Subject: Driverless carriers for meter depots

We buy for a group of municipal electricity and water utilities. Their depots move meters in nesting trays, which staff now push about on trolleys. We want a low driverless carrier with a lifting platform that fetches a stack at one station and sets it down at another. The framework tender is for 300 vehicles a year.

A tray is 566 mm wide and 622 mm long. A filled stack weighs up to 200 kg, is up to 350 mm tall, and its centre of mass may lie 50 mm off the tray's middle. Stations hold it by its long sides on ledges as long as the tray, 440 mm apart, top 345 mm and underside 315 mm above the floor, between posts 700 mm apart. The carrier backs in. The load must stay up if power fails.

It travels at 1.4 m/s through an 8-hour shift, indoors on dry concrete, with 4 % ramps and floors up to 8 mm out of flat under the vehicle. It must turn on the spot in a 1.1 m aisle. Goods lifts limit it to 1.0 m long and 180 kg empty. Nothing may stand above 0.9 m, so that people see over it. It should charge itself between jobs.

Staff share the aisles, so ISO 3691-4 applies. Expect a 400 N push high up on the vehicle, a 250 N slap on a stop button, a 250 N knock on the body and 100 N from a leaning stack. Jobs appear on our stock 10-inch screen, which has VESA 75 holes.

Bids are ranked on price, and we aim at 18,000 euros each. We expect a maker with casting, machining, cutting, folding, welding, printing and coating in house or nearby, and suppliers for forgings, extrusions, mouldings, plating, rubber, electronics and drives.

# The design

**Ledges, aisle and weight**

The station fixes the heights. The deck must pass under ledges at 315 mm, and the platform must stop clearly below and above 345 mm. I put the deck at 285 mm and let the platform's surface travel from 316 to 376 mm. That leaves 29 mm below the ledge top and 31 mm above it. The pan is 400 mm wide and passes between the ledges with 20 mm each side.

I size the running gear for 180 kg of vehicle and 200 kg of load. At 0.5 m/s² up a 4 % ramp, with 2 % rolling resistance, it needs 380 × (0.5 + 9.81 × 0.06) = 414 N.

The aisle decides the steering. With one steered wheel in front and a fixed axle 312 mm behind the middle, the front sweeps a circle of about 1.55 m. Two driven wheels at mid-length turn the vehicle about its own centre. Its furthest point, the rear stop button, then sweeps 0.97 m.

**Keeping the driven wheels on the floor**

Two wheels and four castors fixed to one frame would leave a driven wheel hanging over a dip. Sprung wheels would cure that, but their grip is set by the spring and doesn't grow with the load. I use rockers instead. Each driven wheel shares a lengthwise rocker with a front castor, and a cross rocker carries both rear castors, so the frame rests on three pivots. A side pivot sits 125 mm from its wheel and 187 mm from its castor, so the wheel gets about 60 % of the rocker's load.

With the stack 50 mm too far back, and the vehicle's own weight taken as central, the driven wheels still carry about 1.39 kN. The 414 N then needs a friction of about 0.3.

Rubber buffers stop each rocker at 3°. The worst 8 mm floor, with frame and rocker tilting against each other, asks about 2.4°.

Each wheel needs 414 / 2 × 0.1 = 21 N m. A 400 W servo gives 1.27 × 20 × 0.9 = 23 N m through a 20:1 right-angle gearbox, and 46 N m at peak. At 3000 rpm the 200 mm wheel runs at 1.57 m/s. The gearbox shaft shouldn't carry the vehicle, so two 6005 bearings in a housing take the wheel load and the shaft brings only torque. At worst the wheel carries 0.95 kN, and the outer bearing 0.95 × 44 / 24 = 1.7 kN.

The rockers are 12 mm steel plate. They turn on C45 trunnions in composite bushes, held by aluminium blocks. Two dowels set each block, one in a round hole and one in a slot, because two round holes would bind on the spread of the drilled pitch.

**One motor for the lift**

Four screw spindles would lift evenly, but they need a belt or four motors to stay together, and end stops. With bids ranked on price I choose one shaft with two cranks of 30 mm throw. Their rollers run in level tracks in the platform's two cheeks. Both ends of the 60 mm stroke are dead centres, so the platform can't overrun.

With about 40 kg of platform the torque peaks at 240 × 9.81 × 0.03 = 71 N m. A 200 W motor through 300:1 gives 0.64 × 300 × 0.45 = 86 N m. The worm stage and a spring-applied brake hold the load without power. If the stack stands 50 mm to one side, a roller carries about 1.5 kN of its 7.9 kN. Four size 20 profile rails take the tipping moment.

The pan's skirts are 95 mm deep. At full height they still reach 7 mm below the deck's surface, so the sides never open to a hand. An apron closes the front, and the open rear has a safety edge. A rubber mat keeps the bottom tray in place, and two 12 mm stainless rods stop the stack from leaning forward. They end 421 mm above the mat.

**Seeing people while backing in**

A single front scanner would be blind on the way into a station. I put two 270° safety scanners in opposite corners. Their slot runs above the rear controls, whose stop button reaches 196 mm, and this sets the scanning plane at 211.5 mm. Pressure-sensitive bumpers go round both ends. Along each flank a wedge of 15° is out of both scanners' sight, so 436 mm of the same safety edge runs there from bumper to bumper, in series with one of them. Its 4 mm steel rail stands on the base plate, 5 mm outside the wheel, and a 250 N knock between its feet bends it by 250 × 260³ / (48 × 210,000 × 192) = 2.3 mm. Blue lamps in the four corners and a ring on the mast show the vehicle's state from every side.

The mast carries the screen, a depth camera and a ceiling camera. A 400 N push at 628 mm puts up to 400 × 343 / 44 = 3.1 kN on a pair of its M6 screws. They hold in a 5 mm steel stand under the deck, closed behind by two struts.

**What 300 a year allows**

At this number moulded body panels would have to repay large tools, so the price aim leads to laser-cut, bent and powder-coated sheet: S235 for the frame, deck and pan, DC01 for covers and brackets. The side frames and bulkheads are welded first. The rail seats and both camshaft bores are milled afterwards, because welding would pull them out of line. Shafts and axles are turned from C45, bearing housings and wheel hubs from 6061. A brushing machine rounds the laser-cut edges to about 0.5 mm before bending and welding, because the powder coat would lie thin on square ones and chip there first.

Moulding is kept for the polyurethane treads, the polycarbonate corner lenses (1,200 a year) and the ABS mast head, whose two side holes are drilled later so that its mould opens straight. The mast's cap and light ring are printed.

Motors, gearboxes, castors, rails, scanners, safety controller and battery are bought. The main harness lies in rubber-lined clips on the left side frame, with slack at the rockers and the lift. The mast's leads rise inside it through a grommet.

**Building and servicing it**

The drive units are built on the bench, complete with wheel and castor, and screwed to the base plate. The flank edges follow on their rails. The upper frame, already holding the lift and most of the electronics, is lowered over them. Stand, battery, deck, end covers, side covers and mast follow, then the carriage plate, pan and rods. A rear hatch opens to the main switch and the hand-charging socket. The battery comes out upwards, but only with pan and carriage plate off. I accept that because the vehicle charges in place.

**Check against the brief**

The model that follows doesn't yet have the changes I call for under ISO 3691-4 and Screen, and they hold up its release.

- Load, 200 kg: met, 71 of 86 N m. The trays stand 28 mm behind the lift's shaft, so a stack 50 mm too far back puts 200 × 9.81 × 0.078 = 153 N m on the rails; to be tested.
- Stations: met, with 29 and 31 mm in height and (700 − 616) / 2 = 42 mm to each post. The antennas stand 33 mm ahead of the trays, so ledges mustn't run on further. Steering in with 20 mm each side of the pan is to be tested.
- Holding without power: worm and brake; to be tested.
- Stack of 350 mm: met, rods 421 mm.
- Speed: met, 1.57 m/s against 1.4.
- Shift: 48 × 24 / 144 W = 8.0 h, with no reserve for ageing; to be tested. Docking in pauses helps: at 80 % of its capacity the battery lacks 0.2 × 1,152 = 230 Wh, so the controller sends the vehicle to its dock for a quarter of an hour per shift, at 48 V × 20 A = 960 W.
- Ramp: met on torque, 21 of 23 N m, with 46 at peak; grip to be tested, once the friction is worked out with the weight that a climb shifts to the rear castors.
- Floor: met, 2.4° of 3°.
- Aisle: met, 0.97 of 1.1 m.
- Size: met, 0.90 of 1.0 m long from stop button to screen, 0.62 m wide, 0.80 of 0.9 m high with the rods raised.
- Empty mass: about 160 of 180 kg, met by estimate; to be weighed.
- Self-charging: met on the vehicle's side, through contacts at the front; the dock itself is still to be designed.
- ISO 3691-4: missed for a person lying on the floor, because the scanning plane passes above. The bumper can't stop the vehicle from full speed: the motors' brakes hold back with 2 × 1.5 × 20 / 0.1 = 600 N, which takes 380 × 1.57² / (2 × 600) = 0.78 m. A 15° wedge along each flank is also unseen, and only its safety edge guards it. The scanning plane must come down until the scanners catch a person lying there and stop the vehicle in time; its height is to be worked out, with the scanners clear of the castors below them, and the rear controls, hatch, router and perhaps the dock contacts will have to make room. Turns must be slow enough for the brakes to stop within the flank edges' give, at a speed still to be worked out, which costs time at every station. In a 1.1 m aisle (1.1 − 0.62) / 2 = 0.24 m stays free on each side, where the standard asks for 0.5 m, so speed and marking there must be settled with the buyer. Between tray and deck the gap closes from 91 to 31 mm as the pan sinks, with no guard of its own against trapped hands; one must be added.
- Push on the mast: the stand's margin is thin by my estimate, and at the mast's top, 728 mm up, the push puts 400 × 443 / 44 = 4.0 kN on the pair of screws. The stand must be worked out for this, with thicker sheet if need be; to be tested with the deck screwed on.
- Slap on the rear stop button: I estimate that the cover yields at about 320 N against 250 N; to be tested, as is the stop button on the deck.
- Knock on the body: to be tested.
- Leaning stack: at the top edge of a 350 mm stack, 100 N × 358 mm / 170 mm³ = 211 MPa in one rod. Soft 304 would be at its limit, so the rods are cold-drawn bar; to be tested.
- Screen: met, VESA 75. Its lower edge stands 23 mm ahead of the bumper, and the stop button 11 mm behind the rear one, so neither bumper protects them. Before release the screen must move back and the button be sunk, or the bumpers reach past both.
- Price: not costed; parts and labour must be added up against the 18,000 euros before the bid.

design.py (build123d, millimetres) builds the pieces and their assembly, and ends with product, the parts list, where each made piece names the folder of its shop programs. Its other words: bodies: what moves as one, the first standing still; joins: how the copies of a body hold; joints: a tree, each at 0 in the pose drawn; stops: copies that meet at the end of a range; loops: pins that close a linkage; couples: gears, screws, belts and cables; rolls: how it runs on the floor; cables: drawn only; order: each copy with the way it comes from, and how far; show: about six seconds of the product at work; along: threaded on before the wire is fixed; carries: the load of its use; yearly: how many are made in a year; spec: the ratings, loads, sizes and flows of such a product; drives: what moves each axis; tools: tool points with their payload. Part 1 of 4:

FILE: design.py
"""Compact warehouse AGV with a lifting load pan, a camera mast and a stack of trays. It stands with the pan three quarters raised; +y is forward."""

import math

from build123d import *


# Body
BODY_W, BODY_L, CORNER_R = 560, 810, 80
CORNER_X, CORNER_Y = BODY_W / 2 - CORNER_R, BODY_L / 2 - CORNER_R
DECK_Z, DECK_T = 285, 3
FRAME_TOP = DECK_Z - DECK_T
COVER_T, COVER_FOOT, COVER_END = 2, 32, 221
SCAN_Z, SCAN_H, SCAN_END, SCAN_POST = 211.5, 15, 258, 20
SCAN_OPEN, SCAN_FLANK = 228, 160  # beside each scanner the slot runs on so far in the end cover, and in the side cover
LAMP_Z, LAMP_H, LAMP_RUN = 266, 14, 4
SIDE_T, SIDE_PROUD, SIDE_HALF, SIDE_FOOT, SIDE_LIP = 1.5, 14, 220, 90, 272
HAT_END, HAT_Z = 248, (94, 274)
COVER_SCREW_Y, COVER_SCREW_Z, SIDE_SCREW_Z = 238, 186, (110, 258)
DECK_SCREW_X, DECK_SCREW_Y = 256, 198
COVER_HOLE, COVER_GAP = 5.2, 0.5  # for M4, wide enough to set each cover on the welded frame
BATTEN_L, BATTEN_T, BATTEN_H = 350, 5, 15  # under the deck, behind the end covers
RIB_W, RIB_T, RIB_END = 15, 5, 262  # on edge behind the rear cover, right under the slot
RIB_Z = SCAN_Z - SCAN_H / 2 - RIB_T - 1
BUMPER_Z, BUMPER_H, BUMPER_DEEP, BUMPER_END, BUMPER_R, RAIL_T = 70, 36, 28, 224, 130, 4
SKIRT_R = BUMPER_R - BUMPER_DEEP  # the bumper takes a wider bend than the body, and passes under its corners; it stays outside the castors
BUMPER_SCREW_X, BUMPER_SCREW_Y, BUMPER_LEAD_X = (-160, 0, 160), 280, 112
FLANK_L, FLANK_Y, FLANK_W, FLANK_FOOT, FLANK_SCREW_X = 436, 130, 24, 244, 256  # the safety edge between the bumpers; its rail's feet stand before and behind the wheel
HATCH_X, HATCH_Z, HATCH_W, HATCH_H, HATCH_T, HATCH_PITCH = 109, 146, 182, 84, 1.5, (162, 60)
STOP_AT, KEY_AT, USB_AT, TEST_AT = (-184, 176), (-62, 148), (-94, 166), (-94, 118)
RELEASE_AT, RESET_AT, START_AT = (-142, 170), (-62, 179), (-62, 117)
FRONT_STOP_AT = (140, 366)  # a second stop button, on the deck beside the mast
ANTENNA_X, ANTENNA_Y = 256, 324
PULL_X, PULL_Y, PULL_PITCH, PULL_H = 244, 272, 28, 6
DOCK_Z, DOCK_PITCH, DOCK_WINDOW = 142, 104, (80, 28)

# Frame
BASE_Z, BASE_T = 30, 8
BASE_TOP = BASE_Z + BASE_T
FRAME_X, FRAME_T, FRAME_Y, FRAME_EYE, FRAME_FACE_D, FRAME_FACE = 132, 8, 215, 50, 108, 0.5
SEAT_X = FRAME_X + FRAME_FACE  # the faced seats of worm box and cam bearing
BULKHEAD_T, BULKHEAD_OPEN, BULKHEAD_FOOT, BULKHEAD_SILL, BULKHEAD_R, FLANGE_W = 4, 130, 142, 60, 36, 40
FRAME_SCREW_X, FRAME_SCREW_Y = (-130, -24, 24, 130), 240  # a straight driver passes the lift motor on either side
UNIT_Y, UNIT_Z, UNIT_PITCH, UNIT_CASE, UNIT_TAP = 150, (100, 215), (90, 60), (112, 76, 32), 8  # drivers and controller, screwed from outside the side frames
SWITCHGEAR_X, SWITCHGEAR_Z, SWITCHGEAR_PITCH = 168, 190, 56
SAFETY_X, SAFETY_Z, SAFETY_CASE, SAFETY_PITCH = 246, 182, (45, 100, 85), 112  # the safety controller
STAND_W, STAND_TOP, STAND_T, STAND_Y = 190, 132, 5, (312, 392)
STAND_SCREW_X, STRUT, STRUT_X, STAND_POST = 76, 16, 38, 20
STRUT_L = FRAME_TOP - BASE_TOP - 2 * STAND_T
CONVERTER_Z, ROUTER_Z, ROUTER_PITCH = 87, 180, (110, 30)  # both below the scanners' plane
SERVICE_X, SERVICE_Y, SERVICE_T, SERVICE_Z, SERVICE_PITCH = (32, 124), -382, 2, 146, 56
BREAKER_X, INLET_X = 56, 98
SCANNER_X, SCANNER_Y, SCANNER_Z, SCANNER_D, SCANNER_PCD, SHELF_T, SHELF_W = 247, 350, 153, 46, 32, 3, 44  # right in the corners
SCANNER_PORTS = {"data": 14, "safety": 30}  # heights of its two sockets
SHELF_SCREW_X, SHELF_SCREW_Z = (234, 260), 184
BATTERY_W, BATTERY_L, BATTERY_H, BATTERY_Y = 158, 220, 200, -176
HANDLE_W, HANDLE_L, HANDLE_D = 110, 50, 8  # the battery's folding handle
MAST_TIES = (240,)
TRUNK_CLIP, FEED_CLIP, LEAD_CLIP = (25, 20, 9.05, 303), (16, 14.5, 7, 294), (4, 11, 3.21, 268)  # P-clips as sold: bore, bore to screw, the liner's straight and arc
CLIP_W, CLIP_T, CLIP_LINER, CLIP_BEND, CLIP_WIDE = 12, 0.8, 1.5, 1.5, 14.4
CLIP_WALL, CLIP_LEGS = CLIP_T + CLIP_LINER, 2 * CLIP_T + 0.2
TRUNK_CLIP_Y, FEED_CLIP_Y, TRUNK_Z, ACCESS_D = (-76, 50), (202,), 159, 8  # the harness lies on the left side frame, between the drivers
LEAD_CLIP_Y, LEAD_X = (-220, -20, 180), -90
BEARER, BEARER_L, BEARER_Y, BEARER_PITCH = 25, 196, (-270, -90), 178
BOARD_Y, BOARD_W, BOARD_L, BOARD_PITCH, BOARD_UP, PCB_T = 125, 100, 140, (90, 130), 10, 1.6
SPEAKER_Y, SPEAKER_PITCH = 283, 42
CAMERA_PITCH, CAMERA_UP, FLOOR_EYE = 46, 60, 52
CLINCH = {3: (4.2, 6.3, 1.5), 4: (5.4, 7.9, 2), 6: (8.7, 11, 4)}  # self-clinching nuts: hole, across, high

# Wheels and rockers
WHEEL_D, WHEEL_W, TRACK, RIM_D, DISH_D, WEB_T = 200, 50, 500, 184, 164, 10
AXLE_Z = WHEEL_D / 2
ROCKER_X, ROCKER_T, ROCKER_FOOT, ROCKER_TIP, ROCKER_SWING = 192, 12, 57, 130, 3
HUB_X = ROCKER_X + ROCKER_T / 2
PIVOT_Y, PIVOT_Z = 125, 85
CASTOR_Y, CASTOR_ROOM, PAD_T, PAD_L, PAD_W = 312, 74, 10, 84, 74
BUFFER_D, BUFFER_H, BUFFER_ARM = 20, 15, 66
JOURNAL_D, JOURNAL_L, TRUNNION_D, TRUNNION_FLANGE, TRUNNION_T, TRUNNION_PCD = 20, 14, 25, 62, 8, 45
TRUNNION_L = ROCKER_T + 0.5  # its shoulder stands proud of the rocker, so that turned faces alone set the end play
BLOCK_T, BLOCK_L, BLOCK_R, BLOCK_FOOT, BLOCK_PITCH = 15, 76, 18, 22, 58
DOWEL_D, DOWEL_L, DOWEL_PITCH, DOWEL_DEEP = 6, 16, 34, 12  # ISO 2338 m6, two under each block
DOWEL_SLOT_L = 8  # a block's second dowel stands in a slot that points at the first
BUSH_D, BUSH_L, BUSH_FLANGE, BUSH_WALL, END_PLAY = 23, 11.5, 30, 1.5, 0.1  # flanged composite bush 20 x 23
SHAFT_D, BEARING_D, BEARING_W, SPACER_L = 25, 47, 12, 12  # bearing 6005-2RS
BEARING_Z = (2, 2 + BEARING_W + SPACER_L)
SEAT_END = BEARING_Z[1] + BEARING_W
SPIGOT_D, SPIGOT_L, HOUSING_FLANGE, HOUSING_T, HOUSING_PCD, BARREL_D, LIP_D, LIP_T = 70, 2.5, 106, 10, 85, 62, 42, 3  # as the face of a size 50 worm gearbox
SHAFT_GROOVE, SHAFT_GROOVE_W, BORE_GROOVE, BORE_GROOVE_W = 23.9, 1.3, 49.5, 1.85  # DIN 471 and DIN 472
AXLE_END, AXLE_FLANGE, AXLE_T, AXLE_PILOT, WHEEL_PCD, SHOULDER_D = -2, 72, 10, 36, 54, 31
WEB_Z = SEAT_END + 5 + AXLE_T
GEARBOX_PILOT, GEARBOX_PCD, GEARBOX_SHAFT, GEARBOX_WEB, GEARBOX_BEND, GEARBOX_NECK, DRIVE_RATIO = 40, 52, 14, 4, 90, 74, 20  # size 60 right-angle planetary gearbox
DRIVE_KEY, DRIVE_KEY_AT = (5, 5, 20), 23  # DIN 6885
MOTOR_W, MOTOR_PCD, DRIVE_MOTOR_L, LIFT_MOTOR_L, BRAKE_L, ENCODER_L = 60, 70, 86, 76, 30, 22  # 60 mm servo motors
CHAMFER, FIT = 0.5, 0.04  # lead-ins; the clearance of pilots and journals, taken off the shaft

# Swivel castor, as sold
CASTOR_D = 75  # wheel diameter
CASTOR_W = 32  # tread width
CASTOR_H = 100  # total height, floor to plate top
CASTOR_PL = 77  # plate length
CASTOR_PW = 67  # plate width
CASTOR_PT = 3  # plate thickness
CASTOR_HX = 61.5  # bolt holes apart, along the plate's length
CASTOR_HY = 51.5  # bolt holes apart, along its width
CASTOR_HOLE = 8.2  # bolt hole
CASTOR_OFF = 30  # axle behind the swivel axis
CASTOR_HUB = 38  # hub length, between the fork's legs
CASTOR_AXLE = 8  # axle bolt
CASTOR_T = 3  # fork sheet thickness
CASTOR_RACE = 50  # diameter of the swivel bearing
CASTOR_RH = 9  # height of the swivel bearing

# Lift
STROKE, CAM_Z, CAM_TURN = 60, 224, 60  # as drawn, the cranks stand so many degrees off top dead centre
THROW = STROKE / 2
RISE = round(THROW * (1 - math.cos(math.radians(CAM_TURN))), 3)  # what is left of the stroke above the pan
PAN_Z, PAN_W, PAN_L, PAN_Y, PAN_T, PAN_SKIRT, PAN_EYE, WELL_GAP = 358, 400, 640, -16, 4, 95, 90, 3
PAN_FRONT, APRON_T = PAN_Y + PAN_L / 2, 3  # the apron shuts the pan's front
MAT_W, MAT_L, MAT_Y, MAT_T, MAT_R, MAT_HOLE = PAN_W - 4 * PAN_T, 616, -26, 3, 6, 10  # a rubber mat, so that the load stays put in a stop
CARRIAGE_T, CARRIAGE_W, CARRIAGE_L = 8, 382, PAN_L - 2
CARRIAGE_SEAT = (7, 13, 3.8)  # hole, counterbore, depth: each cheek can be set 0.5 either way to suit its rails
PINCH_L, PINCH_W, PINCH_H = CARRIAGE_W, 15, 16  # the safety edge under the pan's open end, from skirt to skirt
CARRIAGE_Z = PAN_Z - PAN_T - CARRIAGE_T
PAN_SCREWS = [(x, PAN_Y + y) for x in (-150, 150) for y in (-285, -95, 95, 285)]
GUIDE_Y, GUIDE_Z, GUIDE_L, GUIDE_PITCH, GUIDE_H, RUNNER_PITCH, RUNNER_TAPPED = 165, 211, 140, 60, 30, (32, 36), 6  # size 20 profile rail
GUIDE_W, GUIDE_TOP, GUIDE_HOLE, GUIDE_SEAT = 20, 17.5, (6, 9.5, 8.5), (22, 1)  # the rail; its hole, counterbore and depth; its milled seat, wide and deep
CHEEK_T, CHEEK_L, CHEEK_FOOT, CHEEK_SCREW_Y, CHEEK_PAD = 12, 390, 193, (-170, -60, 60, 170), (54, 0.5)  # the runners' pads, wide and deep
CHEEK_GAP = GUIDE_H - GUIDE_SEAT[1] - CHEEK_PAD[1]
CHEEK_X = FRAME_X + FRAME_T + CHEEK_GAP + CHEEK_T / 2
ROLLER_D, ROLLER_W, ROLLER_PLAY, STUD_D, STUD_L, STUD_THREAD = 30, 14, 0.1, 12, 25, 13  # stud cam follower CF12
CRANK_T, CRANK_R, CRANK_TIP, CRANK_WEB, CRANK_STEP = 20, 26, 15, 16, 16.5
GUARD_W, GUARD_H, GUARD_T, GUARD_PITCH = 102, CHEEK_GAP - 2, 1.5, 82
CRANK_FACE = CHEEK_X - ROLLER_W / 2
CRANK_KEY, WORM_KEY = (8, 7, 16), (8, 7, 50)  # DIN 6885
WORM_W, WORM_OFFSET, WORM_NECK, WORM_TAPPED, LIFT_RATIO = 85, 50, 137, 12, 300  # size 50 worm gearbox behind a 5 : 1 planetary stage
LIMIT_Y, LIMIT_Z = (-100, -120), (150, 194)  # the cheek covers the lower sensor at the bottom of its stroke and leaves the upper one clear at the top
ROD_D, ROD_X, ROD_Y, ROD_TOP = 12, 184, 290, 782
SLEEVE_D, SLEEVE_BORE, SLEEVE_DEEP, SLEEVE_SUNK, ROD_STUD = 20, 12.1, 30, 1.5, 12
TRAY_W, TRAY_L, TRAY_H, TRAY_AT, TRAYS = 566, 622, 8, (0, -28), 6
TRAY_WINDOW, TRAY_RIB = (218, 500), 32

# Mast
MAST_W, MAST_T, MAST_REAR, MAST_TOP, FOOT_T = 74, 2, 314, 664, 6
MAST_FOOT = DECK_Z + FOOT_T
SCREEN_TILT, NECK_Z, NOSE_Z, CHIN_Z, WAIST_Y = 15, 642, (455, 490), 385, 374
NECK_Y = MAST_REAR + MAST_W
NOSE_Y = NECK_Y + (NECK_Z - NOSE_Z[1]) * math.tan(math.radians(SCREEN_TILT))
MAST_FRONT = [(WAIST_Y, MAST_FOOT), (WAIST_Y, CHIN_Z), (NOSE_Y, NOSE_Z[0]), (NOSE_Y, NOSE_Z[1]), (NECK_Y, NECK_Z), (NECK_Y, MAST_TOP)]
MAST_SCREW_X, MAST_SCREW_Y, MAST_WAY = 54, (326, 370), (44, 36, 344)
LID_X, LID_Z, LID_W, LID_T = 26, (406, 517, 628), 66, 1.5
HEAD_W, HEAD_R, HEAD_TOP, HEAD_WEB, HEAD_SCREW_Z, RING_H, RING_T, CAP_T, POST_PITCH, GLASS_D = 83, 8, 708, 8, 654, 16, 4, 4, 62, 44
HEAD_Y, HEAD_WALL, DRAFT = MAST_REAR + MAST_W / 2, 3, 1
HEAD_SPACER_D, HEAD_SPACER_BORE, HEAD_SPACER_L, HEAD_HOLE = 8, 4.3, 5, 8.5  # screwed to the mast, they pin the head without squeezing it
MAST_BOARD_W, MAST_BOARD_UP, MAST_BOARD_PLUG = 72, 2, (0, -31)
SCREEN_W, SCREEN_H, SCREEN_T, SCREEN_HUMP, SCREEN_Z, VESA = 230, 162, 14, 12, 580, 75  # VESA 75; its lower edge stands ahead of the bumper, inside the scanner's field
YOKE_T, YOKE_GAP, YOKE_SCREW = 2, 4, (13, -16)
DEPTH_PITCH = 54
LAMP_BOARD, LAMP_BOARD_AT, LAMP_BOARD_DROP, LAMP_PITCH, LAMP_PLUG_X = (66, 24), 56, 0, 54, 12

# Sockets of the safety board, by their place on it
SOCKETS = {name: (x, y) for x, names in ((-24, ("contactor", "rear stop", "rear bumper", "panel", "rear lamps", "rear scanner", "front scanner", "pinch edge", "dock relay")),
                                         (24, ("controller", "drivers", "safety outputs", "safety inputs", "front bumper", "front stop", "front lamps", "mast", "supply")))
           for name, y in zip(names, range(-56, 57, 14))}

LOW, HIGH = (Align.CENTER, Align.CENTER, Align.MIN), (Align.CENTER, Align.CENTER, Align.MAX)
CUT = Mode.SUBTRACT
BOTH = (1, -1)


def facing(point, normal):
    """A place whose z looks along normal, with y upward where it can be."""
    across = Vector(0, 0, 1).cross(Vector(normal))
    return Plane(point, x_dir=across if across.length > 0.01 else (1, 0, 0), z_dir=normal).location


def grid(across, along, z=0):
    return [Pos(a * across / 2, b * along / 2, z) for a in BOTH for b in BOTH]


def circle(diameter, count=4, start=45, z=0):
    return [Rot(0, 0, start + 360 * k / count) * Pos(diameter / 2, 0, z) for k in range(count)]


def each(outer, inner):
    return [a * b for a in outer for b in inner]


def at_x(x):
    return Plane.YZ.offset(x)


def at_y(y):
    return Plane.XZ.offset(-y)


def at_z(z):
    return Plane.XY.offset(z)


# Where things sit
FLIP, ALONG, ENDS = Rot(0, 180, 0), Rot(0, 90, 0), [Rot(0, 0, 0), Rot(0, 0, 180)]
WHEEL_AXES = [Pos(s * HUB_X, 0, AXLE_Z) * Rot(0, 90 * s, 0) for s in BOTH]
GEARBOXES = [p * Pos(0, 0, -ROCKER_T) for p in WHEEL_AXES]
DRIVE_MOTORS = [p * Plane((0, GEARBOX_NECK, -GEARBOX_BEND), x_dir=(0, 0, -1), z_dir=(0, -1, 0)).location for p in GEARBOXES]
CAM_AXIS = Pos(0, 0, CAM_Z) * Rot(0, 90, 0)
CAM_POSE = Pos(0, 0, CAM_Z) * Rot(CAM_TURN, 0, 0) * Pos(0, 0, -CAM_Z)
CAMSHAFT = CAM_POSE * CAM_AXIS
CAM_BEARING, WORM_BOX = CAM_AXIS * Pos(0, 0, -SEAT_X), CAM_AXIS * Pos(0, 0, SEAT_X)
SEAT_SCREWS = circle(HOUSING_PCD, z=FRAME_T - FRAME_FACE)
LIFT_MOTOR = WORM_BOX * Plane((WORM_OFFSET, WORM_NECK, -WORM_W / 2), x_dir=(0, 0, -1), z_dir=(0, -1, 0)).location
HOUSINGS = [*WHEEL_AXES, CAM_BEARING]
CRANKS = [CAM_POSE * facing((s * CRANK_FACE, 0, CAM_Z), (s, 0, 0)) for s in BOTH]
PIVOTS = [*[facing((s * HUB_X, PIVOT_Y, PIVOT_Z), (s, 0, 0)) for s in BOTH], facing((0, -CASTOR_Y - ROCKER_T / 2, PIVOT_Z), (0, -1, 0))]
BLOCKS = each(PIVOTS, [Pos(0, 0, TRUNNION_T + BUSH_WALL + END_PLAY) * FLIP, Pos(0, 0, -TRUNNION_L - BUSH_WALL - END_PLAY)])
BLOCK_SCREWS = [Pos(s * BLOCK_PITCH / 2, BASE_TOP + BLOCK_FOOT - PIVOT_Z, -BLOCK_T / 2) * Rot(-90, 0, 0) for s in BOTH]
BLOCK_DOWELS = [Pos(s * DOWEL_PITCH / 2, BASE_TOP - PIVOT_Z, -BLOCK_T / 2) * Rot(-90, 0, 0) for s in BOTH]
DOWELS = each(BLOCKS, BLOCK_DOWELS)
BUFFERS = [Pos(s * ROCKER_X, PIVOT_Y + k * BUFFER_ARM, BASE_TOP) for s in BOTH for k in BOTH] + [Pos(s * BUFFER_ARM, -CASTOR_Y, BASE_TOP) for s in BOTH]
PADS = [Pos(s * ROCKER_X, k * CASTOR_Y, CASTOR_H) for k in BOTH for s in BOTH]
CASTORS = [p * Rot(0, 0, 90) for p in PADS]
GUARDS = [facing((s * (FRAME_X + FRAME_T), 0, CAM_Z), (s, 0, 0)) for s in BOTH]
GUARD_SCREWS = [Pos(s * GUARD_PITCH / 2, 0, GUARD_T) for s in BOTH]
PINCH_EDGE = Pos(0, PAN_Y - (CARRIAGE_L - PINCH_W) / 2, CARRIAGE_Z)
TRUNK_CLIPS, FEED_CLIPS = [[facing((-FRAME_X, y, TRUNK_Z), (1, 0, 0)) * Rot(0, 0, -90) for y in ys] for ys in (TRUNK_CLIP_Y, FEED_CLIP_Y)]
LEAD_CLIPS = [Pos(LEAD_X, y, CARRIAGE_Z) * FLIP for y in LEAD_CLIP_Y]
TRUNK_CLIP_SCREWS, FEED_CLIP_SCREWS, LEAD_CLIP_SCREWS = [each(places, [Pos(clip[1], 0, CLIP_LEGS)]) for places, clip in ((TRUNK_CLIPS, TRUNK_CLIP), (FEED_CLIPS, FEED_CLIP), (LEAD_CLIPS, LEAD_CLIP))]
GUIDES = [facing((s * (FRAME_X + FRAME_T - GUIDE_SEAT[1]), k * GUIDE_Y, GUIDE_Z), (s, 0, 0)) for s in BOTH for k in BOTH]
RUNNERS = [p * Pos(0, STROKE / 2 - RISE, 0) for p in GUIDES]
GUIDE_SCREWS = [Pos(0, k * GUIDE_PITCH, GUIDE_TOP - GUIDE_HOLE[2]) for k in (-1, 0, 1)]
LIMITS = [facing((FRAME_X + FRAME_T, y, z), (1, 0, 0)) for y, z in zip(LIMIT_Y, LIMIT_Z)]
DRIVERS = [facing((-FRAME_X, y, z), (1, 0, 0)) for y, z in ((-UNIT_Y, UNIT_Z[0]), (-UNIT_Y, UNIT_Z[1]), (UNIT_Y, UNIT_Z[1]))]
CONTROLLER = facing((FRAME_X, -UNIT_Y, UNIT_Z[0]), (-1, 0, 0))
CONVERTER, ROUTER = [facing((0, STAND_Y[1] - STAND_T, z), (0, -1, 0)) for z in (CONVERTER_Z, ROUTER_Z)]
FUSE, CONTACTOR = [facing((s * SWITCHGEAR_X, -FRAME_Y - BULKHEAD_T, SWITCHGEAR_Z), (0, -1, 0)) for s in BOTH]
DOCK_RELAY = facing((-SWITCHGEAR_X, FRAME_Y + BULKHEAD_T, SWITCHGEAR_Z), (0, 1, 0)) * Rot(0, 0, 180)
SAFETY = facing((SAFETY_X, FRAME_Y + BULKHEAD_T, SAFETY_Z), (0, 1, 0))
SAFETY_SCREWS = [Pos(0, s * SAFETY_PITCH / 2, 4) for s in BOTH]
BREAKER, INLET = [facing((x, SERVICE_Y, SERVICE_Z), (0, -1, 0)) for x in (BREAKER_X, INLET_X)]
SERVICE_SCREWS = [Pos(x, SERVICE_Y + 20, BASE_TOP + SERVICE_T) for x in (SERVICE_X[0] + 16, SERVICE_X[1] - 16)]
STAND_SCREWS = [Pos(s * STAND_SCREW_X, y, BASE_TOP + STAND_T) for s in BOTH for y in (STAND_Y[0] + 12, STAND_Y[1] - 20)]
STRUTS = [Pos(s * STRUT_X, MAST_SCREW_Y[0], BASE_TOP + STAND_T) for s in BOTH]
FRAME_SCREWS = [Pos(x, FRAME_SCREW_Y, BASE_TOP + BULKHEAD_T) for x in FRAME_SCREW_X]
SHELF_SCREWS = [facing((-x, FRAME_Y + BULKHEAD_T + SHELF_T, SHELF_SCREW_Z), (0, 1, 0)) for x in SHELF_SCREW_X]
SCANNER = Pos(-SCANNER_X, SCANNER_Y, SCANNER_Z)
SCANNER_SCREWS = each(circle(SCANNER_PCD, z=-SHELF_T), [FLIP])
BATTERY = Pos(0, BATTERY_Y, BASE_TOP + BEARER)
BATTERY_SCREWS = [Pos(s * BEARER_PITCH / 2, y, BASE_TOP + BEARER + 3) for y in BEARER_Y for s in BOTH]
BOARD, SPEAKER = Pos(0, BOARD_Y, BASE_TOP + BOARD_UP), Pos(0, SPEAKER_Y, BASE_TOP)
BOARD_HOLES = [Pos(s * BOARD_PITCH[0] / 2, k * BOARD_PITCH[1] / 2) for s in BOTH for k in (-1, 0, 1)]
CAMERAS = [Pos(0, 0, BASE_TOP + CAMERA_UP) * FLIP, Pos(0, PAN_Y, CARRIAGE_Z) * Rot(0, 0, 90), Pos(0, HEAD_Y, HEAD_TOP - HEAD_WEB)]
LENSES = [Pos(s * CORNER_X, k * CORNER_Y, LAMP_Z) * Rot(0, 0, turn) for s, k, turn in ((1, 1, 45), (-1, 1, 135), (-1, -1, 225), (1, -1, 315))]
LAMP_SEAT = facing((LAMP_BOARD_AT - PCB_T, 0, -LAMP_BOARD_DROP), (1, 0, 0))
BUMPER_SCREWS = [facing((x, BODY_L / 2 - COVER_T, BUMPER_Z), (0, -1, 0)) for x in BUMPER_SCREW_X] + [facing((s * (BODY_W / 2 - COVER_T), BUMPER_SCREW_Y, BUMPER_Z), (-s, 0, 0)) for s in BOTH]
BUMPER_LEAD = facing((BUMPER_LEAD_X, BODY_L / 2, BUMPER_Z), (0, -1, 0))
FLANK_SCREWS = [Pos(FLANK_SCREW_X, s * FLANK_Y, BASE_TOP + RAIL_T) for s in BOTH]
COVER_SCREWS = [facing((s * BODY_W / 2, COVER_SCREW_Y, COVER_SCREW_Z), (s, 0, 0)) for s in BOTH]
SIDE_SCREWS = [facing((BODY_W / 2 + SIDE_T, k * COVER_SCREW_Y, z), (1, 0, 0)) for k in BOTH for z in SIDE_SCREW_Z]
DECK_SCREWS = grid(2 * DECK_SCREW_X, 2 * DECK_SCREW_Y, DECK_Z)
BATTENS = [Pos(0, k * (BODY_L / 2 - COVER_T - BATTEN_T / 2), FRAME_TOP - BATTEN_H / 2) for k in BOTH]
STOP, KEY, USB, TEST, RELEASE, RESET, START, HATCH = [facing((x, -BODY_L / 2, z), (0, -1, 0)) for x, z in (STOP_AT, KEY_AT, USB_AT, TEST_AT, RELEASE_AT, RESET_AT, START_AT, (HATCH_X, HATCH_Z))]
BUTTONS = [RESET, START, TEST]
STOPS = [STOP, Pos(*FRONT_STOP_AT, DECK_Z)]
DOCK = facing((0, BODY_L / 2, DOCK_Z), (0, 1, 0))
ANTENNAS = [Pos(s * ANTENNA_X, ANTENNA_Y, DECK_Z) for s in BOTH]
PULLS = [Pos(s * PULL_X, PULL_Y, DECK_Z) for s in BOTH]
PULL_SCREWS = [Pos(s * PULL_PITCH / 2, -2, 2) for s in BOTH]
MAST_SCREWS = [Pos(s * MAST_SCREW_X, y, MAST_FOOT) for s in BOTH for y in MAST_SCREW_Y]
LID_SCREWS = [facing((s * LID_X, MAST_REAR - LID_T, z), (0, -1, 0)) for z in LID_Z for s in BOTH]
HEAD = Pos(0, HEAD_Y, HEAD_TOP)
HEAD_SPACERS = [facing((s * MAST_W / 2, HEAD_Y, HEAD_SCREW_Z), (s, 0, 0)) for s in BOTH]
HEAD_SCREWS = each(HEAD_SPACERS, [Pos(0, 0, HEAD_SPACER_L)])
YOKE = facing((0, NECK_Y + (NECK_Z - SCREEN_Z) * math.tan(math.radians(SCREEN_TILT)), SCREEN_Z), (0, math.cos(math.radians(SCREEN_TILT)), math.sin(math.radians(SCREEN_TILT))))
YOKE_SCREWS = [Pos(s * (MAST_W / 2 + 0.2 + YOKE_T), k * YOKE_SCREW[0], YOKE_SCREW[1]) * Rot(0, 90 * s, 0) for s in BOTH for k in BOTH]
DEPTH_CAMERA = facing((0, (WAIST_Y + NOSE_Y) / 2, (CHIN_Z + NOSE_Z[0]) / 2), (0, NOSE_Z[0] - CHIN_Z, WAIST_Y - NOSE_Y))


def outline(points, plane=Plane.XY):
    """A closed sketch through points (x, y), rounded where one has a radius as its third number."""
    with BuildSketch(plane) as sketch:
        Polygon(*[p[:2] for p in points], align=None)
        for x, y, radius in [p for p in points if len(p) == 3]:
            fillet(sketch.vertices().sort_by_distance((x, y, 0))[0], radius)
    return sketch.sketch


def between(x0, x1, y0, y1, plane=Plane.XY, radius=0):
    x0, x1, y0, y1 = min(x0, x1), max(x0, x1), min(y0, y1), max(y0, y1)
    return outline([(*p, radius) if radius else p for p in ((x0, y0), (x1, y0), (x1, y1), (x0, y1))], plane)


def bent(points, thick, plane=Plane.XY, radius=None):
    """The section of a bent sheet: its left face runs through points, the metal lies to their right. radius is the inner one."""
    ways = [(Vector(b) - Vector(a)).normalized() for a, b in zip(points, points[1:])]
    radius, left, right = radius or thick, [], []
    for point, a, b in zip(points, [ways[0], *ways], [*ways, ways[-1]]):
        other = Vector(point) + Vector(a.Y + b.Y, -a.X - b.X) * (thick / (1 + a.dot(b)))
        turn = a.cross(b).Z
        radii = [(), ()] if abs(turn) < 1e-6 else [(radius,), (radius + thick,)][::1 if turn > 0 else -1]
        left.append((*point, *radii[0]))
        right.append((other.X, other.Y, *radii[1]))
    return outline(right + left[::-1], plane)


def turned(profile):
    """The half section of a round piece, from points (diameter, z)."""
    return outline([(p[0] / 2, *p[1:]) for p in profile], Plane.XZ)


def wrap(proud, end, thick, z, radius=CORNER_R):
    """The plan of a strip that goes round the front of the body, with its outer face proud of the body's."""
    x, y = BODY_W / 2 + proud, BODY_L / 2 + proud
    return bent([(-x, end), (-x, y), (x, y), (x, end)], thick, at_z(z), radius + proud - thick)


def bore(places, diameter, reach=12):
    """Plain or tapped holes through the walls that lie within reach of each place."""
    with Locations(*places):
        Cylinder(diameter / 2, 2 * reach, mode=CUT)


def countersink(places, size, clear, reach=12):
    """Seats for ISO 10642 screws."""
    with Locations(*places):
        CounterSinkHole(clear / 2, 1.12 * size, reach, 90)


# ---- Frame


def make_base_plate():
    inset = COVER_T + COVER_GAP
    with BuildPart() as plate:
        with BuildSketch(at_z(BASE_Z)):
            RectangleRounded(BODY_W - 2 * inset, BODY_L - 2 * inset, SKIRT_R - inset)
            with GridLocations(2 * ROCKER_X, 2 * CASTOR_Y, 2, 2):
                Circle(CASTOR_ROOM, mode=CUT)
            with GridLocations(TRACK + WHEEL_W - 8, 0, 2, 1):  # wheel wells
                RectangleRounded(2 * WHEEL_W, WHEEL_D - 22, 10, mode=CUT)
            Circle(FLOOR_EYE / 2, mode=CUT)
            with Locations((0, SPEAKER_Y)):
                Circle(20, mode=CUT)
        extrude(amount=BASE_T)
        bore(each(BLOCKS, BLOCK_SCREWS) + each(ENDS, FRAME_SCREWS), 8, 40)
        bore(DOWELS, DOWEL_D)  # H7
        bore(BUFFERS + STAND_SCREWS + BATTERY_SCREWS + each(ENDS, FLANK_SCREWS), 6, 40)
        bore(SERVICE_SCREWS, 5)
        bore(grid(CAMERA_PITCH, CAMERA_PITCH, BASE_TOP), 4)
        bore(each([BOARD], BOARD_HOLES) + each([SPEAKER], grid(SPEAKER_PITCH, SPEAKER_PITCH)), 3, 20)
    return plate.part


SEAT_R = 9  # corners of a rail's seat, which lie beyond the rail's end
SEAT_FOOT = GUIDE_Z - GUIDE_L / 2 - SEAT_R - 1


def make_side_frame(milled=True):
    """The seats of rails and camshaft are cut after welding, all from the outside. Each rail lies against its seat's outer shoulder."""
    clips, shoulder = TRUNK_CLIP_SCREWS + FEED_CLIP_SCREWS, GUIDE_Y + GUIDE_W / 2
    with BuildPart() as frame:
        with BuildSketch(at_x(FRAME_X)):
            with Locations((0, (BASE_TOP + FRAME_TOP) / 2)):
                Rectangle(2 * FRAME_Y, FRAME_TOP - BASE_TOP)
            with Locations((0, BASE_TOP)):  # the arch over the wheel's gearbox
                SlotCenterToCenter(2 * (AXLE_Z + 3 - BASE_TOP), MOTOR_W + 20, rotation=90, mode=CUT)
        extrude(amount=FRAME_T)
        bore(each([facing((FRAME_X, s * UNIT_Y, z), (1, 0, 0)) for s in BOTH for z in UNIT_Z], grid(*UNIT_PITCH)), 4.5)
        bore(each(GUARDS[:1], GUARD_SCREWS), 4)
        bore(each(ENDS[1:], clips), 5)
        bore(each([Pos(2 * FRAME_X, 0, 0)], clips), ACCESS_D)  # a driver reaches the other frame's clips through these
        bore(LIMITS, 12)
        bore([WORM_BOX], SPIGOT_D if milled else SPIGOT_D - 3)  # H7
        if milled:
            with Locations(WORM_BOX):
                Cylinder(FRAME_FACE_D / 2, FRAME_FACE, align=HIGH, mode=CUT)
                Cone(SPIGOT_D / 2 + CHAMFER, SPIGOT_D / 2, CHAMFER, align=LOW, mode=CUT)
            bore(each([WORM_BOX], SEAT_SCREWS), 9)
            for s in BOTH:
                extrude(between(s * (shoulder - GUIDE_SEAT[0]), s * shoulder, SEAT_FOOT, 2 * DECK_Z, at_x(FRAME_X + FRAME_T), SEAT_R), -GUIDE_SEAT[1], mode=CUT)
            bore(each(GUIDES[:2], GUIDE_SCREWS), 5, 20)
    return frame.part


def make_bulkhead():
    bend, out = 2 * BULKHEAD_T, FRAME_Y + BULKHEAD_T
    side, foot = BODY_W / 2 - COVER_T, BULKHEAD_FOOT
    with BuildPart() as bulkhead:
        extrude(between(bend - side, side - bend, BASE_TOP, FRAME_TOP - bend, at_y(out)), BULKHEAD_T)
        extrude(between(-BULKHEAD_OPEN, BULKHEAD_OPEN, BULKHEAD_SILL, DECK_Z + 2 * BULKHEAD_R, at_y(out), BULKHEAD_R), BULKHEAD_T, mode=CUT)
        extrude(between(-foot - 4, foot + 4, 0, BASE_TOP + bend, at_y(out)), BULKHEAD_T, mode=CUT)
        extrude(bent([(FRAME_Y + FLANGE_W, BASE_TOP), (FRAME_Y, BASE_TOP), (FRAME_Y, BULKHEAD_SILL)], BULKHEAD_T, Plane.YZ), foot, both=True)
        for s in BOTH:
            extrude(bent([(s * side, FRAME_Y + FLANGE_W), (s * side, FRAME_Y), (s * (side - 2 * bend), FRAME_Y)][::s], BULKHEAD_T, at_z(HAT_Z[0])), FRAME_TOP - bend - 2 - HAT_Z[0])
            extrude(between(s * (ROCKER_X - 14), s * (ROCKER_X + 14), 0, 150, at_y(out), 6), BULKHEAD_T, mode=CUT)  # the rocker swings here
            extrude(between(s * (PAN_W / 2 - 10), s * (PAN_W / 2 + 4), PAN_Z + RISE - STROKE - PAN_SKIRT - 6, DECK_Z, at_y(out), 4), BULKHEAD_T, mode=CUT)  # the pan's skirt sinks here
            ear = (PAN_W / 2 + 6, side - bend - 2)
            extrude(bent([(out - FLANGE_W + 4, FRAME_TOP), (out, FRAME_TOP), (out, FRAME_TOP - 2 * bend)], BULKHEAD_T, at_x(s * sum(ear) / 2)), (ear[1] - ear[0]) / 2, both=True)
            bore([Pos(s * DECK_SCREW_X, DECK_SCREW_Y, FRAME_TOP)], 4)
            bore([facing((s * side, COVER_SCREW_Y, z), (s, 0, 0)) for z in (COVER_SCREW_Z, *SIDE_SCREW_Z)], 4)
        extrude(between(-BODY_W, 2 * bend - side, SCAN_OPEN, BODY_L, at_z(SCAN_Z)), SCAN_H / 2, both=True, mode=CUT)  # the scanner looks along the flank here
        bore(SHELF_SCREWS + each([SAFETY], SAFETY_SCREWS), 4)
        bore([facing((s * SWITCHGEAR_X, out, SWITCHGEAR_Z + k * SWITCHGEAR_PITCH / 2), (0, 1, 0)) for s in BOTH for k in BOTH], 4)
        bore(FRAME_SCREWS, 9)
    return bulkhead.part


def make_mast_stand():
    rear, front = STAND_Y
    with BuildPart() as stand:
        extrude(bent([(rear, FRAME_TOP), (front, FRAME_TOP), (front, BASE_TOP), (rear, BASE_TOP)], STAND_T, Plane.YZ), STAND_W / 2, both=True)
        for s in BOTH:  # the head is narrower than the foot, whose screws are driven from above
            extrude(between(s * STAND_TOP / 2, s * STAND_W, FRAME_TOP - 6 * STAND_T, DECK_Z + 10, at_y(front), 6), front - rear, mode=CUT)
        with BuildSketch(at_y(front)):
            with Locations((0, DOCK_Z)):
                RectangleRounded(*DOCK_WINDOW, 8)
            with Locations((0, SCAN_Z)):  # the front scanner looks through here
                RectangleRounded(STAND_W - 2 * STAND_POST, SCAN_H, 5)
        extrude(amount=STAND_T, mode=CUT)
        extrude(mast_way(FRAME_TOP), -STAND_T, mode=CUT)
        bore(MAST_SCREWS, CLINCH[6][0], 16)
        bore(STAND_SCREWS, 6.6)
        bore(each([CONVERTER], grid(*UNIT_PITCH)), 4.5)
        bore(each([ROUTER], grid(*ROUTER_PITCH)), 4)
    return stand.part


def make_stand_strut():
    """Two of them close the stand behind, so that a push on the mast goes down as pull and thrust."""
    with BuildPart() as strut:
        with BuildSketch():
            Rectangle(STRUT, STRUT)
        extrude(amount=STRUT_L)
    return strut.part


def make_scanner_shelf():
    out, half = FRAME_Y + BULKHEAD_T, SHELF_W / 2
    with BuildPart() as shelf:
        extrude(bent([(SCANNER_Y, SCANNER_Z - SHELF_T), (out, SCANNER_Z - SHELF_T), (out, SHELF_SCREW_Z + 14)], SHELF_T, at_x(-SCANNER_X)), half, both=True)
        with Locations(SCANNER):
            Cylinder(half, SHELF_T, align=HIGH)
        bore(SHELF_SCREWS, 4.5)
        bore(each([SCANNER], SCANNER_SCREWS), 3.4)
    return shelf.part


def make_service_bracket():
    with BuildPart() as bracket:
        extrude(bent([(SERVICE_Y + 32, BASE_TOP), (SERVICE_Y, BASE_TOP), (SERVICE_Y, SERVICE_Z + 38)], SERVICE_T, at_x(SERVICE_X[0])), SERVICE_X[1] - SERVICE_X[0])
        fillet(bracket.edges().filter_by(Axis.Y).group_by(Axis.Z)[-1], 5)
        with Locations(BREAKER, INLET):
            Box(28.5, 44.5, 10, mode=CUT)
        bore(each([BREAKER, INLET], [Pos(0, s * SERVICE_PITCH / 2) for s in BOTH]), CLINCH[3][0])
        bore(SERVICE_SCREWS, 5.5)
    return bracket.part


def make_battery_bearer():
    with BuildPart() as bearer:
        with BuildSketch(Plane.YZ):
            Rectangle(BEARER, BEARER)
        extrude(amount=BEARER_L / 2, both=True)
        with GridLocations(BEARER_PITCH, 0, 2, 1):
            Hole(6.6 / 2)
    return bearer.part


# ---- Suspension


def trunnion_seat(place):
    with Locations(place):
        CounterSinkHole(TRUNNION_D / 2, TRUNNION_D / 2 + CHAMFER, ROCKER_T + 1, 90)
    bore(each([place], circle(TRUNNION_PCD)), 6, ROCKER_T + 1)


def make_right_rocker():
    pad, disc = CASTOR_H + PAD_T, HOUSING_FLANGE / 2
    with BuildPart() as rocker:
        with BuildSketch(at_x(HUB_X)):
            add(outline([(0, ROCKER_FOOT), (PIVOT_Y + 85, ROCKER_FOOT, 20), (CASTOR_Y - 50, pad, 20), (CASTOR_Y + PAD_W / 2 - 2, pad), (CASTOR_Y + PAD_W / 2 - 2, ROCKER_TIP, 10), (0, AXLE_Z + disc)]))
            with Locations((0, AXLE_Z)):
                Circle(disc)
        extrude(amount=-ROCKER_T)
        with Locations(WHEEL_AXES[0]):
            CounterBoreHole(GEARBOX_PILOT / 2, SPIGOT_D / 2, ROCKER_T - GEARBOX_WEB, ROCKER_T + 1)
            Cone(SPIGOT_D / 2, SPIGOT_D / 2 + CHAMFER, CHAMFER, align=HIGH, mode=CUT)
        bore(each(WHEEL_AXES[:1], circle(GEARBOX_PCD)), 5.5, ROCKER_T + 1)
        bore(each(WHEEL_AXES[:1], circle(HOUSING_PCD)), 8, ROCKER_T + 1)
        trunnion_seat(PIVOTS[0])
    return rocker.part


def make_left_rocker():
    with BuildPart() as rocker:
        add(make_right_rocker())
        mirror(about=Plane.YZ, mode=Mode.REPLACE)
    return rocker.part


def make_cross_rocker():
    pad, tip = CASTOR_H + PAD_T, ROCKER_X + PAD_W / 2 - 2
    half = [(85, ROCKER_FOOT, 20), (ROCKER_X - 50, pad, 20), (tip, pad), (tip, ROCKER_TIP, 10)]
    with BuildPart() as rocker:
        extrude(outline([*half, (0, ROCKER_TIP + 14, 100), *[(-p[0], *p[1:]) for p in half[::-1]]], at_y(-CASTOR_Y)), ROCKER_T / 2, both=True)
        trunnion_seat(PIVOTS[2])
    return rocker.part


def make_castor_pad():
    with BuildPart() as pad:
        with BuildSketch():
            RectangleRounded(PAD_L, PAD_W, 8)
        extrude(amount=PAD_T)
        bore(grid(CASTOR_HX, CASTOR_HY), 8)
    return pad.part


JOURNAL, PILOT = JOURNAL_D - FIT, TRUNNION_D - FIT
TRUNNION_FRONT = [(JOURNAL - 2, TRUNNION_T + JOURNAL_L), (JOURNAL, TRUNNION_T + JOURNAL_L - 1), (JOURNAL, TRUNNION_T), (TRUNNION_FLANGE - 1, TRUNNION_T), (TRUNNION_FLANGE, TRUNNION_T - CHAMFER)]
TRUNNION_BACK = [(JOURNAL - 2, -TRUNNION_L - JOURNAL_L), (JOURNAL, 1 - TRUNNION_L - JOURNAL_L), (JOURNAL, -TRUNNION_L), (PILOT - 1, -TRUNNION_L), (PILOT, CHAMFER - TRUNNION_L), (PILOT, 0), (TRUNNION_FLANGE - 1, 0), (TRUNNION_FLANGE, CHAMFER)]


def make_trunnion():
    with BuildPart() as trunnion:
        revolve(turned([(0, TRUNNION_BACK[0][1]), *TRUNNION_BACK, *TRUNNION_FRONT[::-1], (0, TRUNNION_FRONT[0][1])]))
        countersink(circle(TRUNNION_PCD, z=TRUNNION_T), 6, 6.6)
    return trunnion.part


BLOCK_BASE = BASE_TOP - PIVOT_Z
DOWEL_SLOT_W = DOWEL_D + FIT  # the dowel is bought, so the slot has the clearance


def make_pivot_block():
    shoulder = BLOCK_BASE + BLOCK_FOOT
    with BuildPart() as block:
        with BuildSketch():
            add(outline([(-BLOCK_L / 2, BLOCK_BASE), (BLOCK_L / 2, BLOCK_BASE), (BLOCK_L / 2, shoulder), (BLOCK_R, shoulder, 4), (BLOCK_R, 0), (-BLOCK_R, 0), (-BLOCK_R, shoulder, 4), (-BLOCK_L / 2, shoulder)]))
            Circle(BLOCK_R)
        extrude(amount=-BLOCK_T)
        CounterSinkHole(BUSH_D / 2, BUSH_D / 2 + 1, BLOCK_T + 1, 90)  # H7 for the bush
        bore(BLOCK_SCREWS, 9, BLOCK_FOOT + 1)
        with Locations(BLOCK_DOWELS[0] * FLIP):  # H7: this dowel places the block
            CounterSinkHole(DOWEL_D / 2, DOWEL_D / 2 + CHAMFER, DOWEL_DEEP, 90)
        with BuildSketch(BLOCK_DOWELS[1]):  # this one only keeps it from turning
            SlotOverall(DOWEL_SLOT_L, DOWEL_SLOT_W)
        extrude(amount=DOWEL_DEEP, mode=CUT)
        chamfer(block.edges(Select.LAST).group_by(Axis.Y)[0], CHAMFER)
    return block.part


# ---- Wheel

HOUSING_BACK = [(SPIGOT_D - FIT - 1, -SPIGOT_L), (SPIGOT_D - FIT, CHAMFER - SPIGOT_L), (SPIGOT_D - FIT, 0), (HOUSING_FLANGE - 1, 0), (HOUSING_FLANGE, CHAMFER)]
HOUSING_FRONT = [(BARREL_D - 2, SEAT_END + LIP_T), (BARREL_D, SEAT_END + LIP_T - 1), (BARREL_D, HOUSING_T, 1), (HOUSING_FLANGE - 1, HOUSING_T), (HOUSING_FLANGE, HOUSING_T - CHAMFER)]
HOUSING_SEAT = BEARING_D - 0.02  # N7 for the bearings
HOUSING_BORE = [(HOUSING_SEAT + 1, -SPIGOT_L), (HOUSING_SEAT, CHAMFER - SPIGOT_L), (HOUSING_SEAT, SEAT_END), (LIP_D, SEAT_END), (LIP_D, SEAT_END + LIP_T)]


def make_bearing_housing():
    with BuildPart() as housing:
        revolve(turned([*HOUSING_BACK, *HOUSING_FRONT[::-1], *HOUSING_BORE[::-1]]))
        with Locations((0, 0, BEARING_Z[0])):
            Cylinder(BORE_GROOVE / 2, BORE_GROOVE_W, align=HIGH, mode=CUT)
        bore(circle(HOUSING_PCD), 9)
    return housing.part


AXLE_SEAT = SHAFT_D + 0.01  # k6 for the bearings
AXLE_BACK = [(AXLE_SEAT - 1.4, AXLE_END), (AXLE_SEAT, AXLE_END + 0.7), (AXLE_SEAT, SEAT_END), (SHOULDER_D, SEAT_END), (SHOULDER_D, WEB_Z - AXLE_T, 1.5), (AXLE_FLANGE - 1, WEB_Z - AXLE_T), (AXLE_FLANGE, WEB_Z - AXLE_T + CHAMFER)]
AXLE_FRONT = [(AXLE_PILOT - FIT - 2, WEB_Z + 6), (AXLE_PILOT - FIT, WEB_Z + 5), (AXLE_PILOT - FIT, WEB_Z), (AXLE_FLANGE - 1, WEB_Z), (AXLE_FLANGE, WEB_Z - CHAMFER)]
AXLE_KEYWAY = GEARBOX_SHAFT / 2 + 2.3


def make_axle():
    with BuildPart() as axle:
        revolve(turned([(GEARBOX_SHAFT, AXLE_END + CHAMFER), (GEARBOX_SHAFT + 1, AXLE_END), *AXLE_BACK, *AXLE_FRONT[::-1], (GEARBOX_SHAFT, AXLE_FRONT[0][1])]))
        revolve(turned([(SHAFT_GROOVE, BEARING_Z[0] - SHAFT_GROOVE_W), (30, BEARING_Z[0] - SHAFT_GROOVE_W), (30, BEARING_Z[0]), (SHAFT_GROOVE, BEARING_Z[0])]), mode=CUT)
        extrude(between(0, AXLE_KEYWAY, -DRIVE_KEY[0] / 2, DRIVE_KEY[0] / 2), 2 * WEB_Z, both=True, mode=CUT)
        bore(circle(WHEEL_PCD, 6, 30, WEB_Z), 8, AXLE_T + 1)
    return axle.part


SPACER_BORE = SHAFT_D + 0.2


def make_bearing_spacer():
    with BuildPart() as spacer:
        Cylinder(SHOULDER_D / 2, SPACER_L, align=LOW)
        Hole(SPACER_BORE / 2)
    return spacer.part


RIM_Z = (TRACK / 2 - WHEEL_W / 2 - HUB_X, TRACK / 2 + WHEEL_W / 2 - HUB_X)
HUB_INSIDE = [(DISH_D + 2, RIM_Z[0]), (DISH_D, RIM_Z[0] + 1), (DISH_D, WEB_Z, 4), (AXLE_PILOT + 1, WEB_Z), (AXLE_PILOT, WEB_Z + CHAMFER), (AXLE_PILOT, WEB_Z + WEB_T)]
HUB_OUTSIDE = [(DISH_D + 2, RIM_Z[1]), (DISH_D, RIM_Z[1] - 1), (DISH_D, WEB_Z + WEB_T, 4)]


def make_wheel_hub():
    with BuildPart() as hub:
        revolve(turned([(RIM_D, RIM_Z[1]), (RIM_D, RIM_Z[0]), *HUB_INSIDE, *HUB_OUTSIDE[::-1]]))
        bore(circle(WHEEL_PCD, 6, 30, WEB_Z), 9)
    return hub.part


def make_tread():
    middle, shoulder = sum(RIM_Z) / 2, WHEEL_D - 1
    with BuildPart() as tread:  # slightly crowned, which draws it from its mould
        revolve(turned([(RIM_D, RIM_Z[0]), (shoulder, RIM_Z[0], 4), (WHEEL_D, middle), (shoulder, RIM_Z[1], 4), (RIM_D, RIM_Z[1])]))
    return tread.part


# ---- Lift

CAMSHAFT_D = SHAFT_D - 0.02
CAMSHAFT_GROOVES = (BEARING_Z[0] - SHAFT_GROOVE_W - SEAT_X, SEAT_END - SEAT_X)
CAMSHAFT_KEYS = [(CRANK_FACE - CRANK_T / 2, CRANK_KEY), (CRANK_T / 2 - CRANK_FACE, CRANK_KEY), (SEAT_X - WORM_W / 2, WORM_KEY)]

KEYWAY_FLOOR, KEYWAY_ROOF = SHAFT_D / 2 - 4, SHAFT_D / 2 + 3.3


def make_camshaft():
    with BuildPart() as shaft:
        Cylinder(CAMSHAFT_D / 2, 2 * CRANK_FACE)
        chamfer(shaft.edges().filter_by(GeomType.CIRCLE), 1)
        for z in CAMSHAFT_GROOVES:
            revolve(turned([(SHAFT_GROOVE, z), (30, z), (30, z + SHAFT_GROOVE_W), (SHAFT_GROOVE, z + SHAFT_GROOVE_W)]), mode=CUT)
        with BuildSketch(at_x(KEYWAY_FLOOR)):
            for z, (wide, _, long) in CAMSHAFT_KEYS:
                with Locations((0, z)):
                    SlotOverall(long, wide, rotation=90)
        extrude(amount=SHAFT_D, mode=CUT)
    return shaft.part


def make_crank():
    lean = math.asin((CRANK_R - CRANK_TIP) / THROW)
    across, up = math.cos(lean), math.sin(lean)
    with BuildPart() as crank:
        with BuildSketch():
            with BuildLine():
                hub = ThreePointArc((-CRANK_R * across, CRANK_R * up), (0, -CRANK_R), (CRANK_R * across, CRANK_R * up))
                tip = ThreePointArc((CRANK_TIP * across, THROW + CRANK_TIP * up), (0, THROW + CRANK_TIP), (-CRANK_TIP * across, THROW + CRANK_TIP * up))
                Line(hub @ 1, tip @ 0)
                Line(tip @ 1, hub @ 0)
            make_face()
            Circle(SHAFT_D / 2, mode=CUT)
            add(between(-CRANK_KEY[0] / 2, CRANK_KEY[0] / 2, -KEYWAY_ROOF, 0), mode=CUT)
            with Locations((0, THROW)):
                Circle(STUD_D / 2, mode=CUT)  # H7 for the cam follower's stud
        extrude(amount=-CRANK_T)
        extrude(between(-CRANK_R, CRANK_R, CRANK_STEP, 2 * THROW, at_z(-CRANK_WEB)), -CRANK_T, mode=CUT)  # room for its nut
        bore([Pos(0, -CRANK_R, -CRANK_T / 2) * Rot(90, 0, 0)], 6, CRANK_R - SHAFT_D / 2)  # set screw over the key
    return crank.part


def make_crank_guard():
    """A tray on the side frame, whose walls reach to 2 mm from the cheek."""
    half, bend = GUARD_W / 2, 2 * GUARD_T
    walls = [(half, GUARD_H), (half, 0), (-half, 0), (-half, GUARD_H)]
    with BuildPart() as guard:
        with BuildSketch():
            Rectangle(GUARD_W - 2 * bend, GUARD_W - 2 * bend)
        extrude(amount=GUARD_T)
        for plane in (Plane.XZ, Plane.YZ):
            extrude(bent(walls, GUARD_T, plane), half - bend - 1.5, both=True)
        bore([Pos()], FRAME_EYE)
        bore(GUARD_SCREWS, 4.5)
        bore(circle(HOUSING_PCD), 16, GUARD_T + 1)  # round the heads of the seat's screws
        bore([Pos(s * half, -half / math.tan(math.radians(CAM_TURN)), CRANK_FACE - CRANK_T / 2 - FRAME_X - FRAME_T) * ALONG for s in BOTH], 10, 2 * GUARD_T)  # for the set screw's key
    return guard.part


CHEEK_SCREWS, CHEEK_TAP = [Pos(0, y, CARRIAGE_Z) for y in CHEEK_SCREW_Y], (20, 16)
CHEEK_HOLDS = [Pos(0, s * y, z) * ALONG for s in BOTH for y, z in ((70, CHEEK_FOOT + 20), (120, CARRIAGE_Z - 30))]  # they hold it on the mill
TRACK_L, TRACK_H = ROLLER_D + 2 * THROW + 4, ROLLER_D + ROLLER_PLAY
TRACK_Z = CAM_Z + THROW - RISE - ROLLER_PLAY / 2  # the track's roof lies on the roller


def make_lift_cheek(stock=0):
    with BuildPart() as cheek:
        with BuildSketch(Plane.YZ):
            add(outline([(-CHEEK_L / 2, CHEEK_FOOT, 8), (CHEEK_L / 2, CHEEK_FOOT, 8), (CHEEK_L / 2, CARRIAGE_Z + stock), (-CHEEK_L / 2, CARRIAGE_Z + stock)]))
            with Locations((0, TRACK_Z)):
                SlotOverall(TRACK_L - 2 * stock, TRACK_H - 2 * stock, mode=CUT)
        extrude(amount=CHEEK_T / 2, both=True)
        if not stock:
            for s in BOTH:  # the runners' pads
                extrude(between(s * (CHEEK_L / 2 - CHEEK_PAD[0]), s * CHEEK_L, 0, PAN_Z, at_x(-CHEEK_T / 2)), CHEEK_PAD[1], mode=CUT)
        bore(CHEEK_HOLDS, 7)
        bore(each([Pos(-CHEEK_X, 0, 0) * p for p in RUNNERS[:2]], grid(*RUNNER_PITCH, GUIDE_H)), 5.5, 2 * CHEEK_T)
        with Locations(*CHEEK_SCREWS):  # M6 in the top edge
            Hole(6 / 2, CHEEK_TAP[1])
            Hole(5 / 2, CHEEK_TAP[0])
    return cheek.part


RODS = [Pos(s * ROD_X, ROD_Y, PAN_Z) for s in BOTH]
CARRIAGE_SCREWS = each([Pos(s * CHEEK_X, 0, CARRIAGE_T - CARRIAGE_SEAT[2]) for s in BOTH], CHEEK_SCREWS)


def make_carriage_plate():
    with BuildPart() as plate:
        with BuildSketch(at_z(CARRIAGE_Z)):
            with Locations((0, PAN_Y)):
                RectangleRounded(CARRIAGE_W, CARRIAGE_L, 2)
                Circle(16, mode=CUT)  # the shelf camera looks up here
        extrude(amount=CARRIAGE_T)
        with Locations(*each(CARRIAGE_SCREWS, [Pos(0, 0, CARRIAGE_SEAT[2])])):
            CounterBoreHole(CARRIAGE_SEAT[0] / 2, CARRIAGE_SEAT[1] / 2, CARRIAGE_SEAT[2])
        bore([Pos(x, y, CARRIAGE_Z) for x, y in PAN_SCREWS] + each(CAMERAS[1:2], grid(CAMERA_PITCH, CAMERA_PITCH)), 4)
        bore(LEAD_CLIP_SCREWS, 5)
        bore(RODS, SLEEVE_D, 14)
    return plate.part


def make_load_pan():
    x, foot = PAN_W / 2, PAN_Z - PAN_SKIRT
    with BuildPart() as pan:
        extrude(bent([(-x, foot), (-x, PAN_Z), (x, PAN_Z), (x, foot)], PAN_T, at_y(PAN_Y)), PAN_L / 2, both=True)
        bore([Pos(0, PAN_Y, PAN_Z)], PAN_EYE)
        countersink([Pos(*p, PAN_Z) for p in PAN_SCREWS], 4, 4.5)
        bore(RODS, ROD_D + 1)
    return pan.part


def make_pan_apron():
    """With the skirts it stays in the deck's well over the whole stroke, so that no hand gets under the pan's front or the rods' sleeves."""
    x, foot = PAN_W / 2, PAN_Z - PAN_SKIRT
    with BuildPart() as apron:
        extrude(outline([(-x, foot), (x, foot), (x, PAN_Z, 2 * PAN_T), (-x, PAN_Z, 2 * PAN_T)], at_y(PAN_FRONT + APRON_T)), APRON_T)
    return apron.part


def make_pan_mat():
    with BuildPart() as mat:
        with BuildSketch(at_z(PAN_Z)):
            with Locations((0, MAT_Y)):
                RectangleRounded(MAT_W, MAT_L, MAT_R)
            with Locations((0, PAN_Y)):
                Circle(PAN_EYE / 2, mode=CUT)
            with Locations(*PAN_SCREWS):
                Circle(MAT_HOLE / 2, mode=CUT)
        extrude(amount=MAT_T)
    return mat.part


SLEEVE_L = SLEEVE_DEEP + ROD_STUD


def make_rod_sleeve():
    """The rod's full section stands in it, so that the M8 stud only holds it down."""
    with BuildPart() as sleeve:
        Cylinder(SLEEVE_D / 2, SLEEVE_L, align=HIGH)
        CounterBoreHole(8 / 2, SLEEVE_BORE / 2, SLEEVE_DEEP)
    return sleeve.part


ROD_L, ROD_SEAT = ROD_TOP - PAN_Z, -PAN_T - SLEEVE_SUNK - SLEEVE_DEEP
ROD_END = ROD_SEAT - ROD_STUD
ROD_TIP = [(4, ROD_L), (ROD_D, ROD_L - 12, 6)]
ROD_FOOT = [(6.4, ROD_END), (8, ROD_END + 0.8), (8, ROD_SEAT - 2), (6.2, ROD_SEAT - 2), (6.2, ROD_SEAT), (ROD_D - 1, ROD_SEAT), (ROD_D, ROD_SEAT + CHAMFER)]


def make_rod():
    with BuildPart() as rod:
        revolve(turned([(0, ROD_END), *ROD_FOOT, *ROD_TIP[::-1], (0, ROD_L)]))
    return rod.part


# ---- Covers


def mast_way(z, more=0):
    wide, long, y = MAST_WAY
    return between(-wide / 2 - more, wide / 2 + more, y - long / 2 - more, y + long / 2 + more, at_z(z), 10 + more)


def make_deck():
    with BuildPart() as deck:
        with BuildSketch(at_z(FRAME_TOP)):
            RectangleRounded(BODY_W, BODY_L, CORNER_R)
            RectangleRounded(BODY_W + 2 * SIDE_PROUD, 2 * SIDE_HALF, 2 * SIDE_T)  # over the side covers
            with Locations((0, PAN_Y + APRON_T / 2)):
                RectangleRounded(PAN_W + 2 * WELL_GAP, PAN_L + APRON_T + 2 * WELL_GAP, 4, mode=CUT)
        extrude(amount=DECK_T)
        extrude(mast_way(FRAME_TOP, 4), DECK_T, mode=CUT)
        bore(DECK_SCREWS, COVER_HOLE)
        bore(MAST_SCREWS, 7.5)
        bore(ANTENNAS, 8.4)
        bore(STOPS[1:], 22.3)
        bore(each(PULLS, PULL_SCREWS), CLINCH[4][0])
    return deck.part
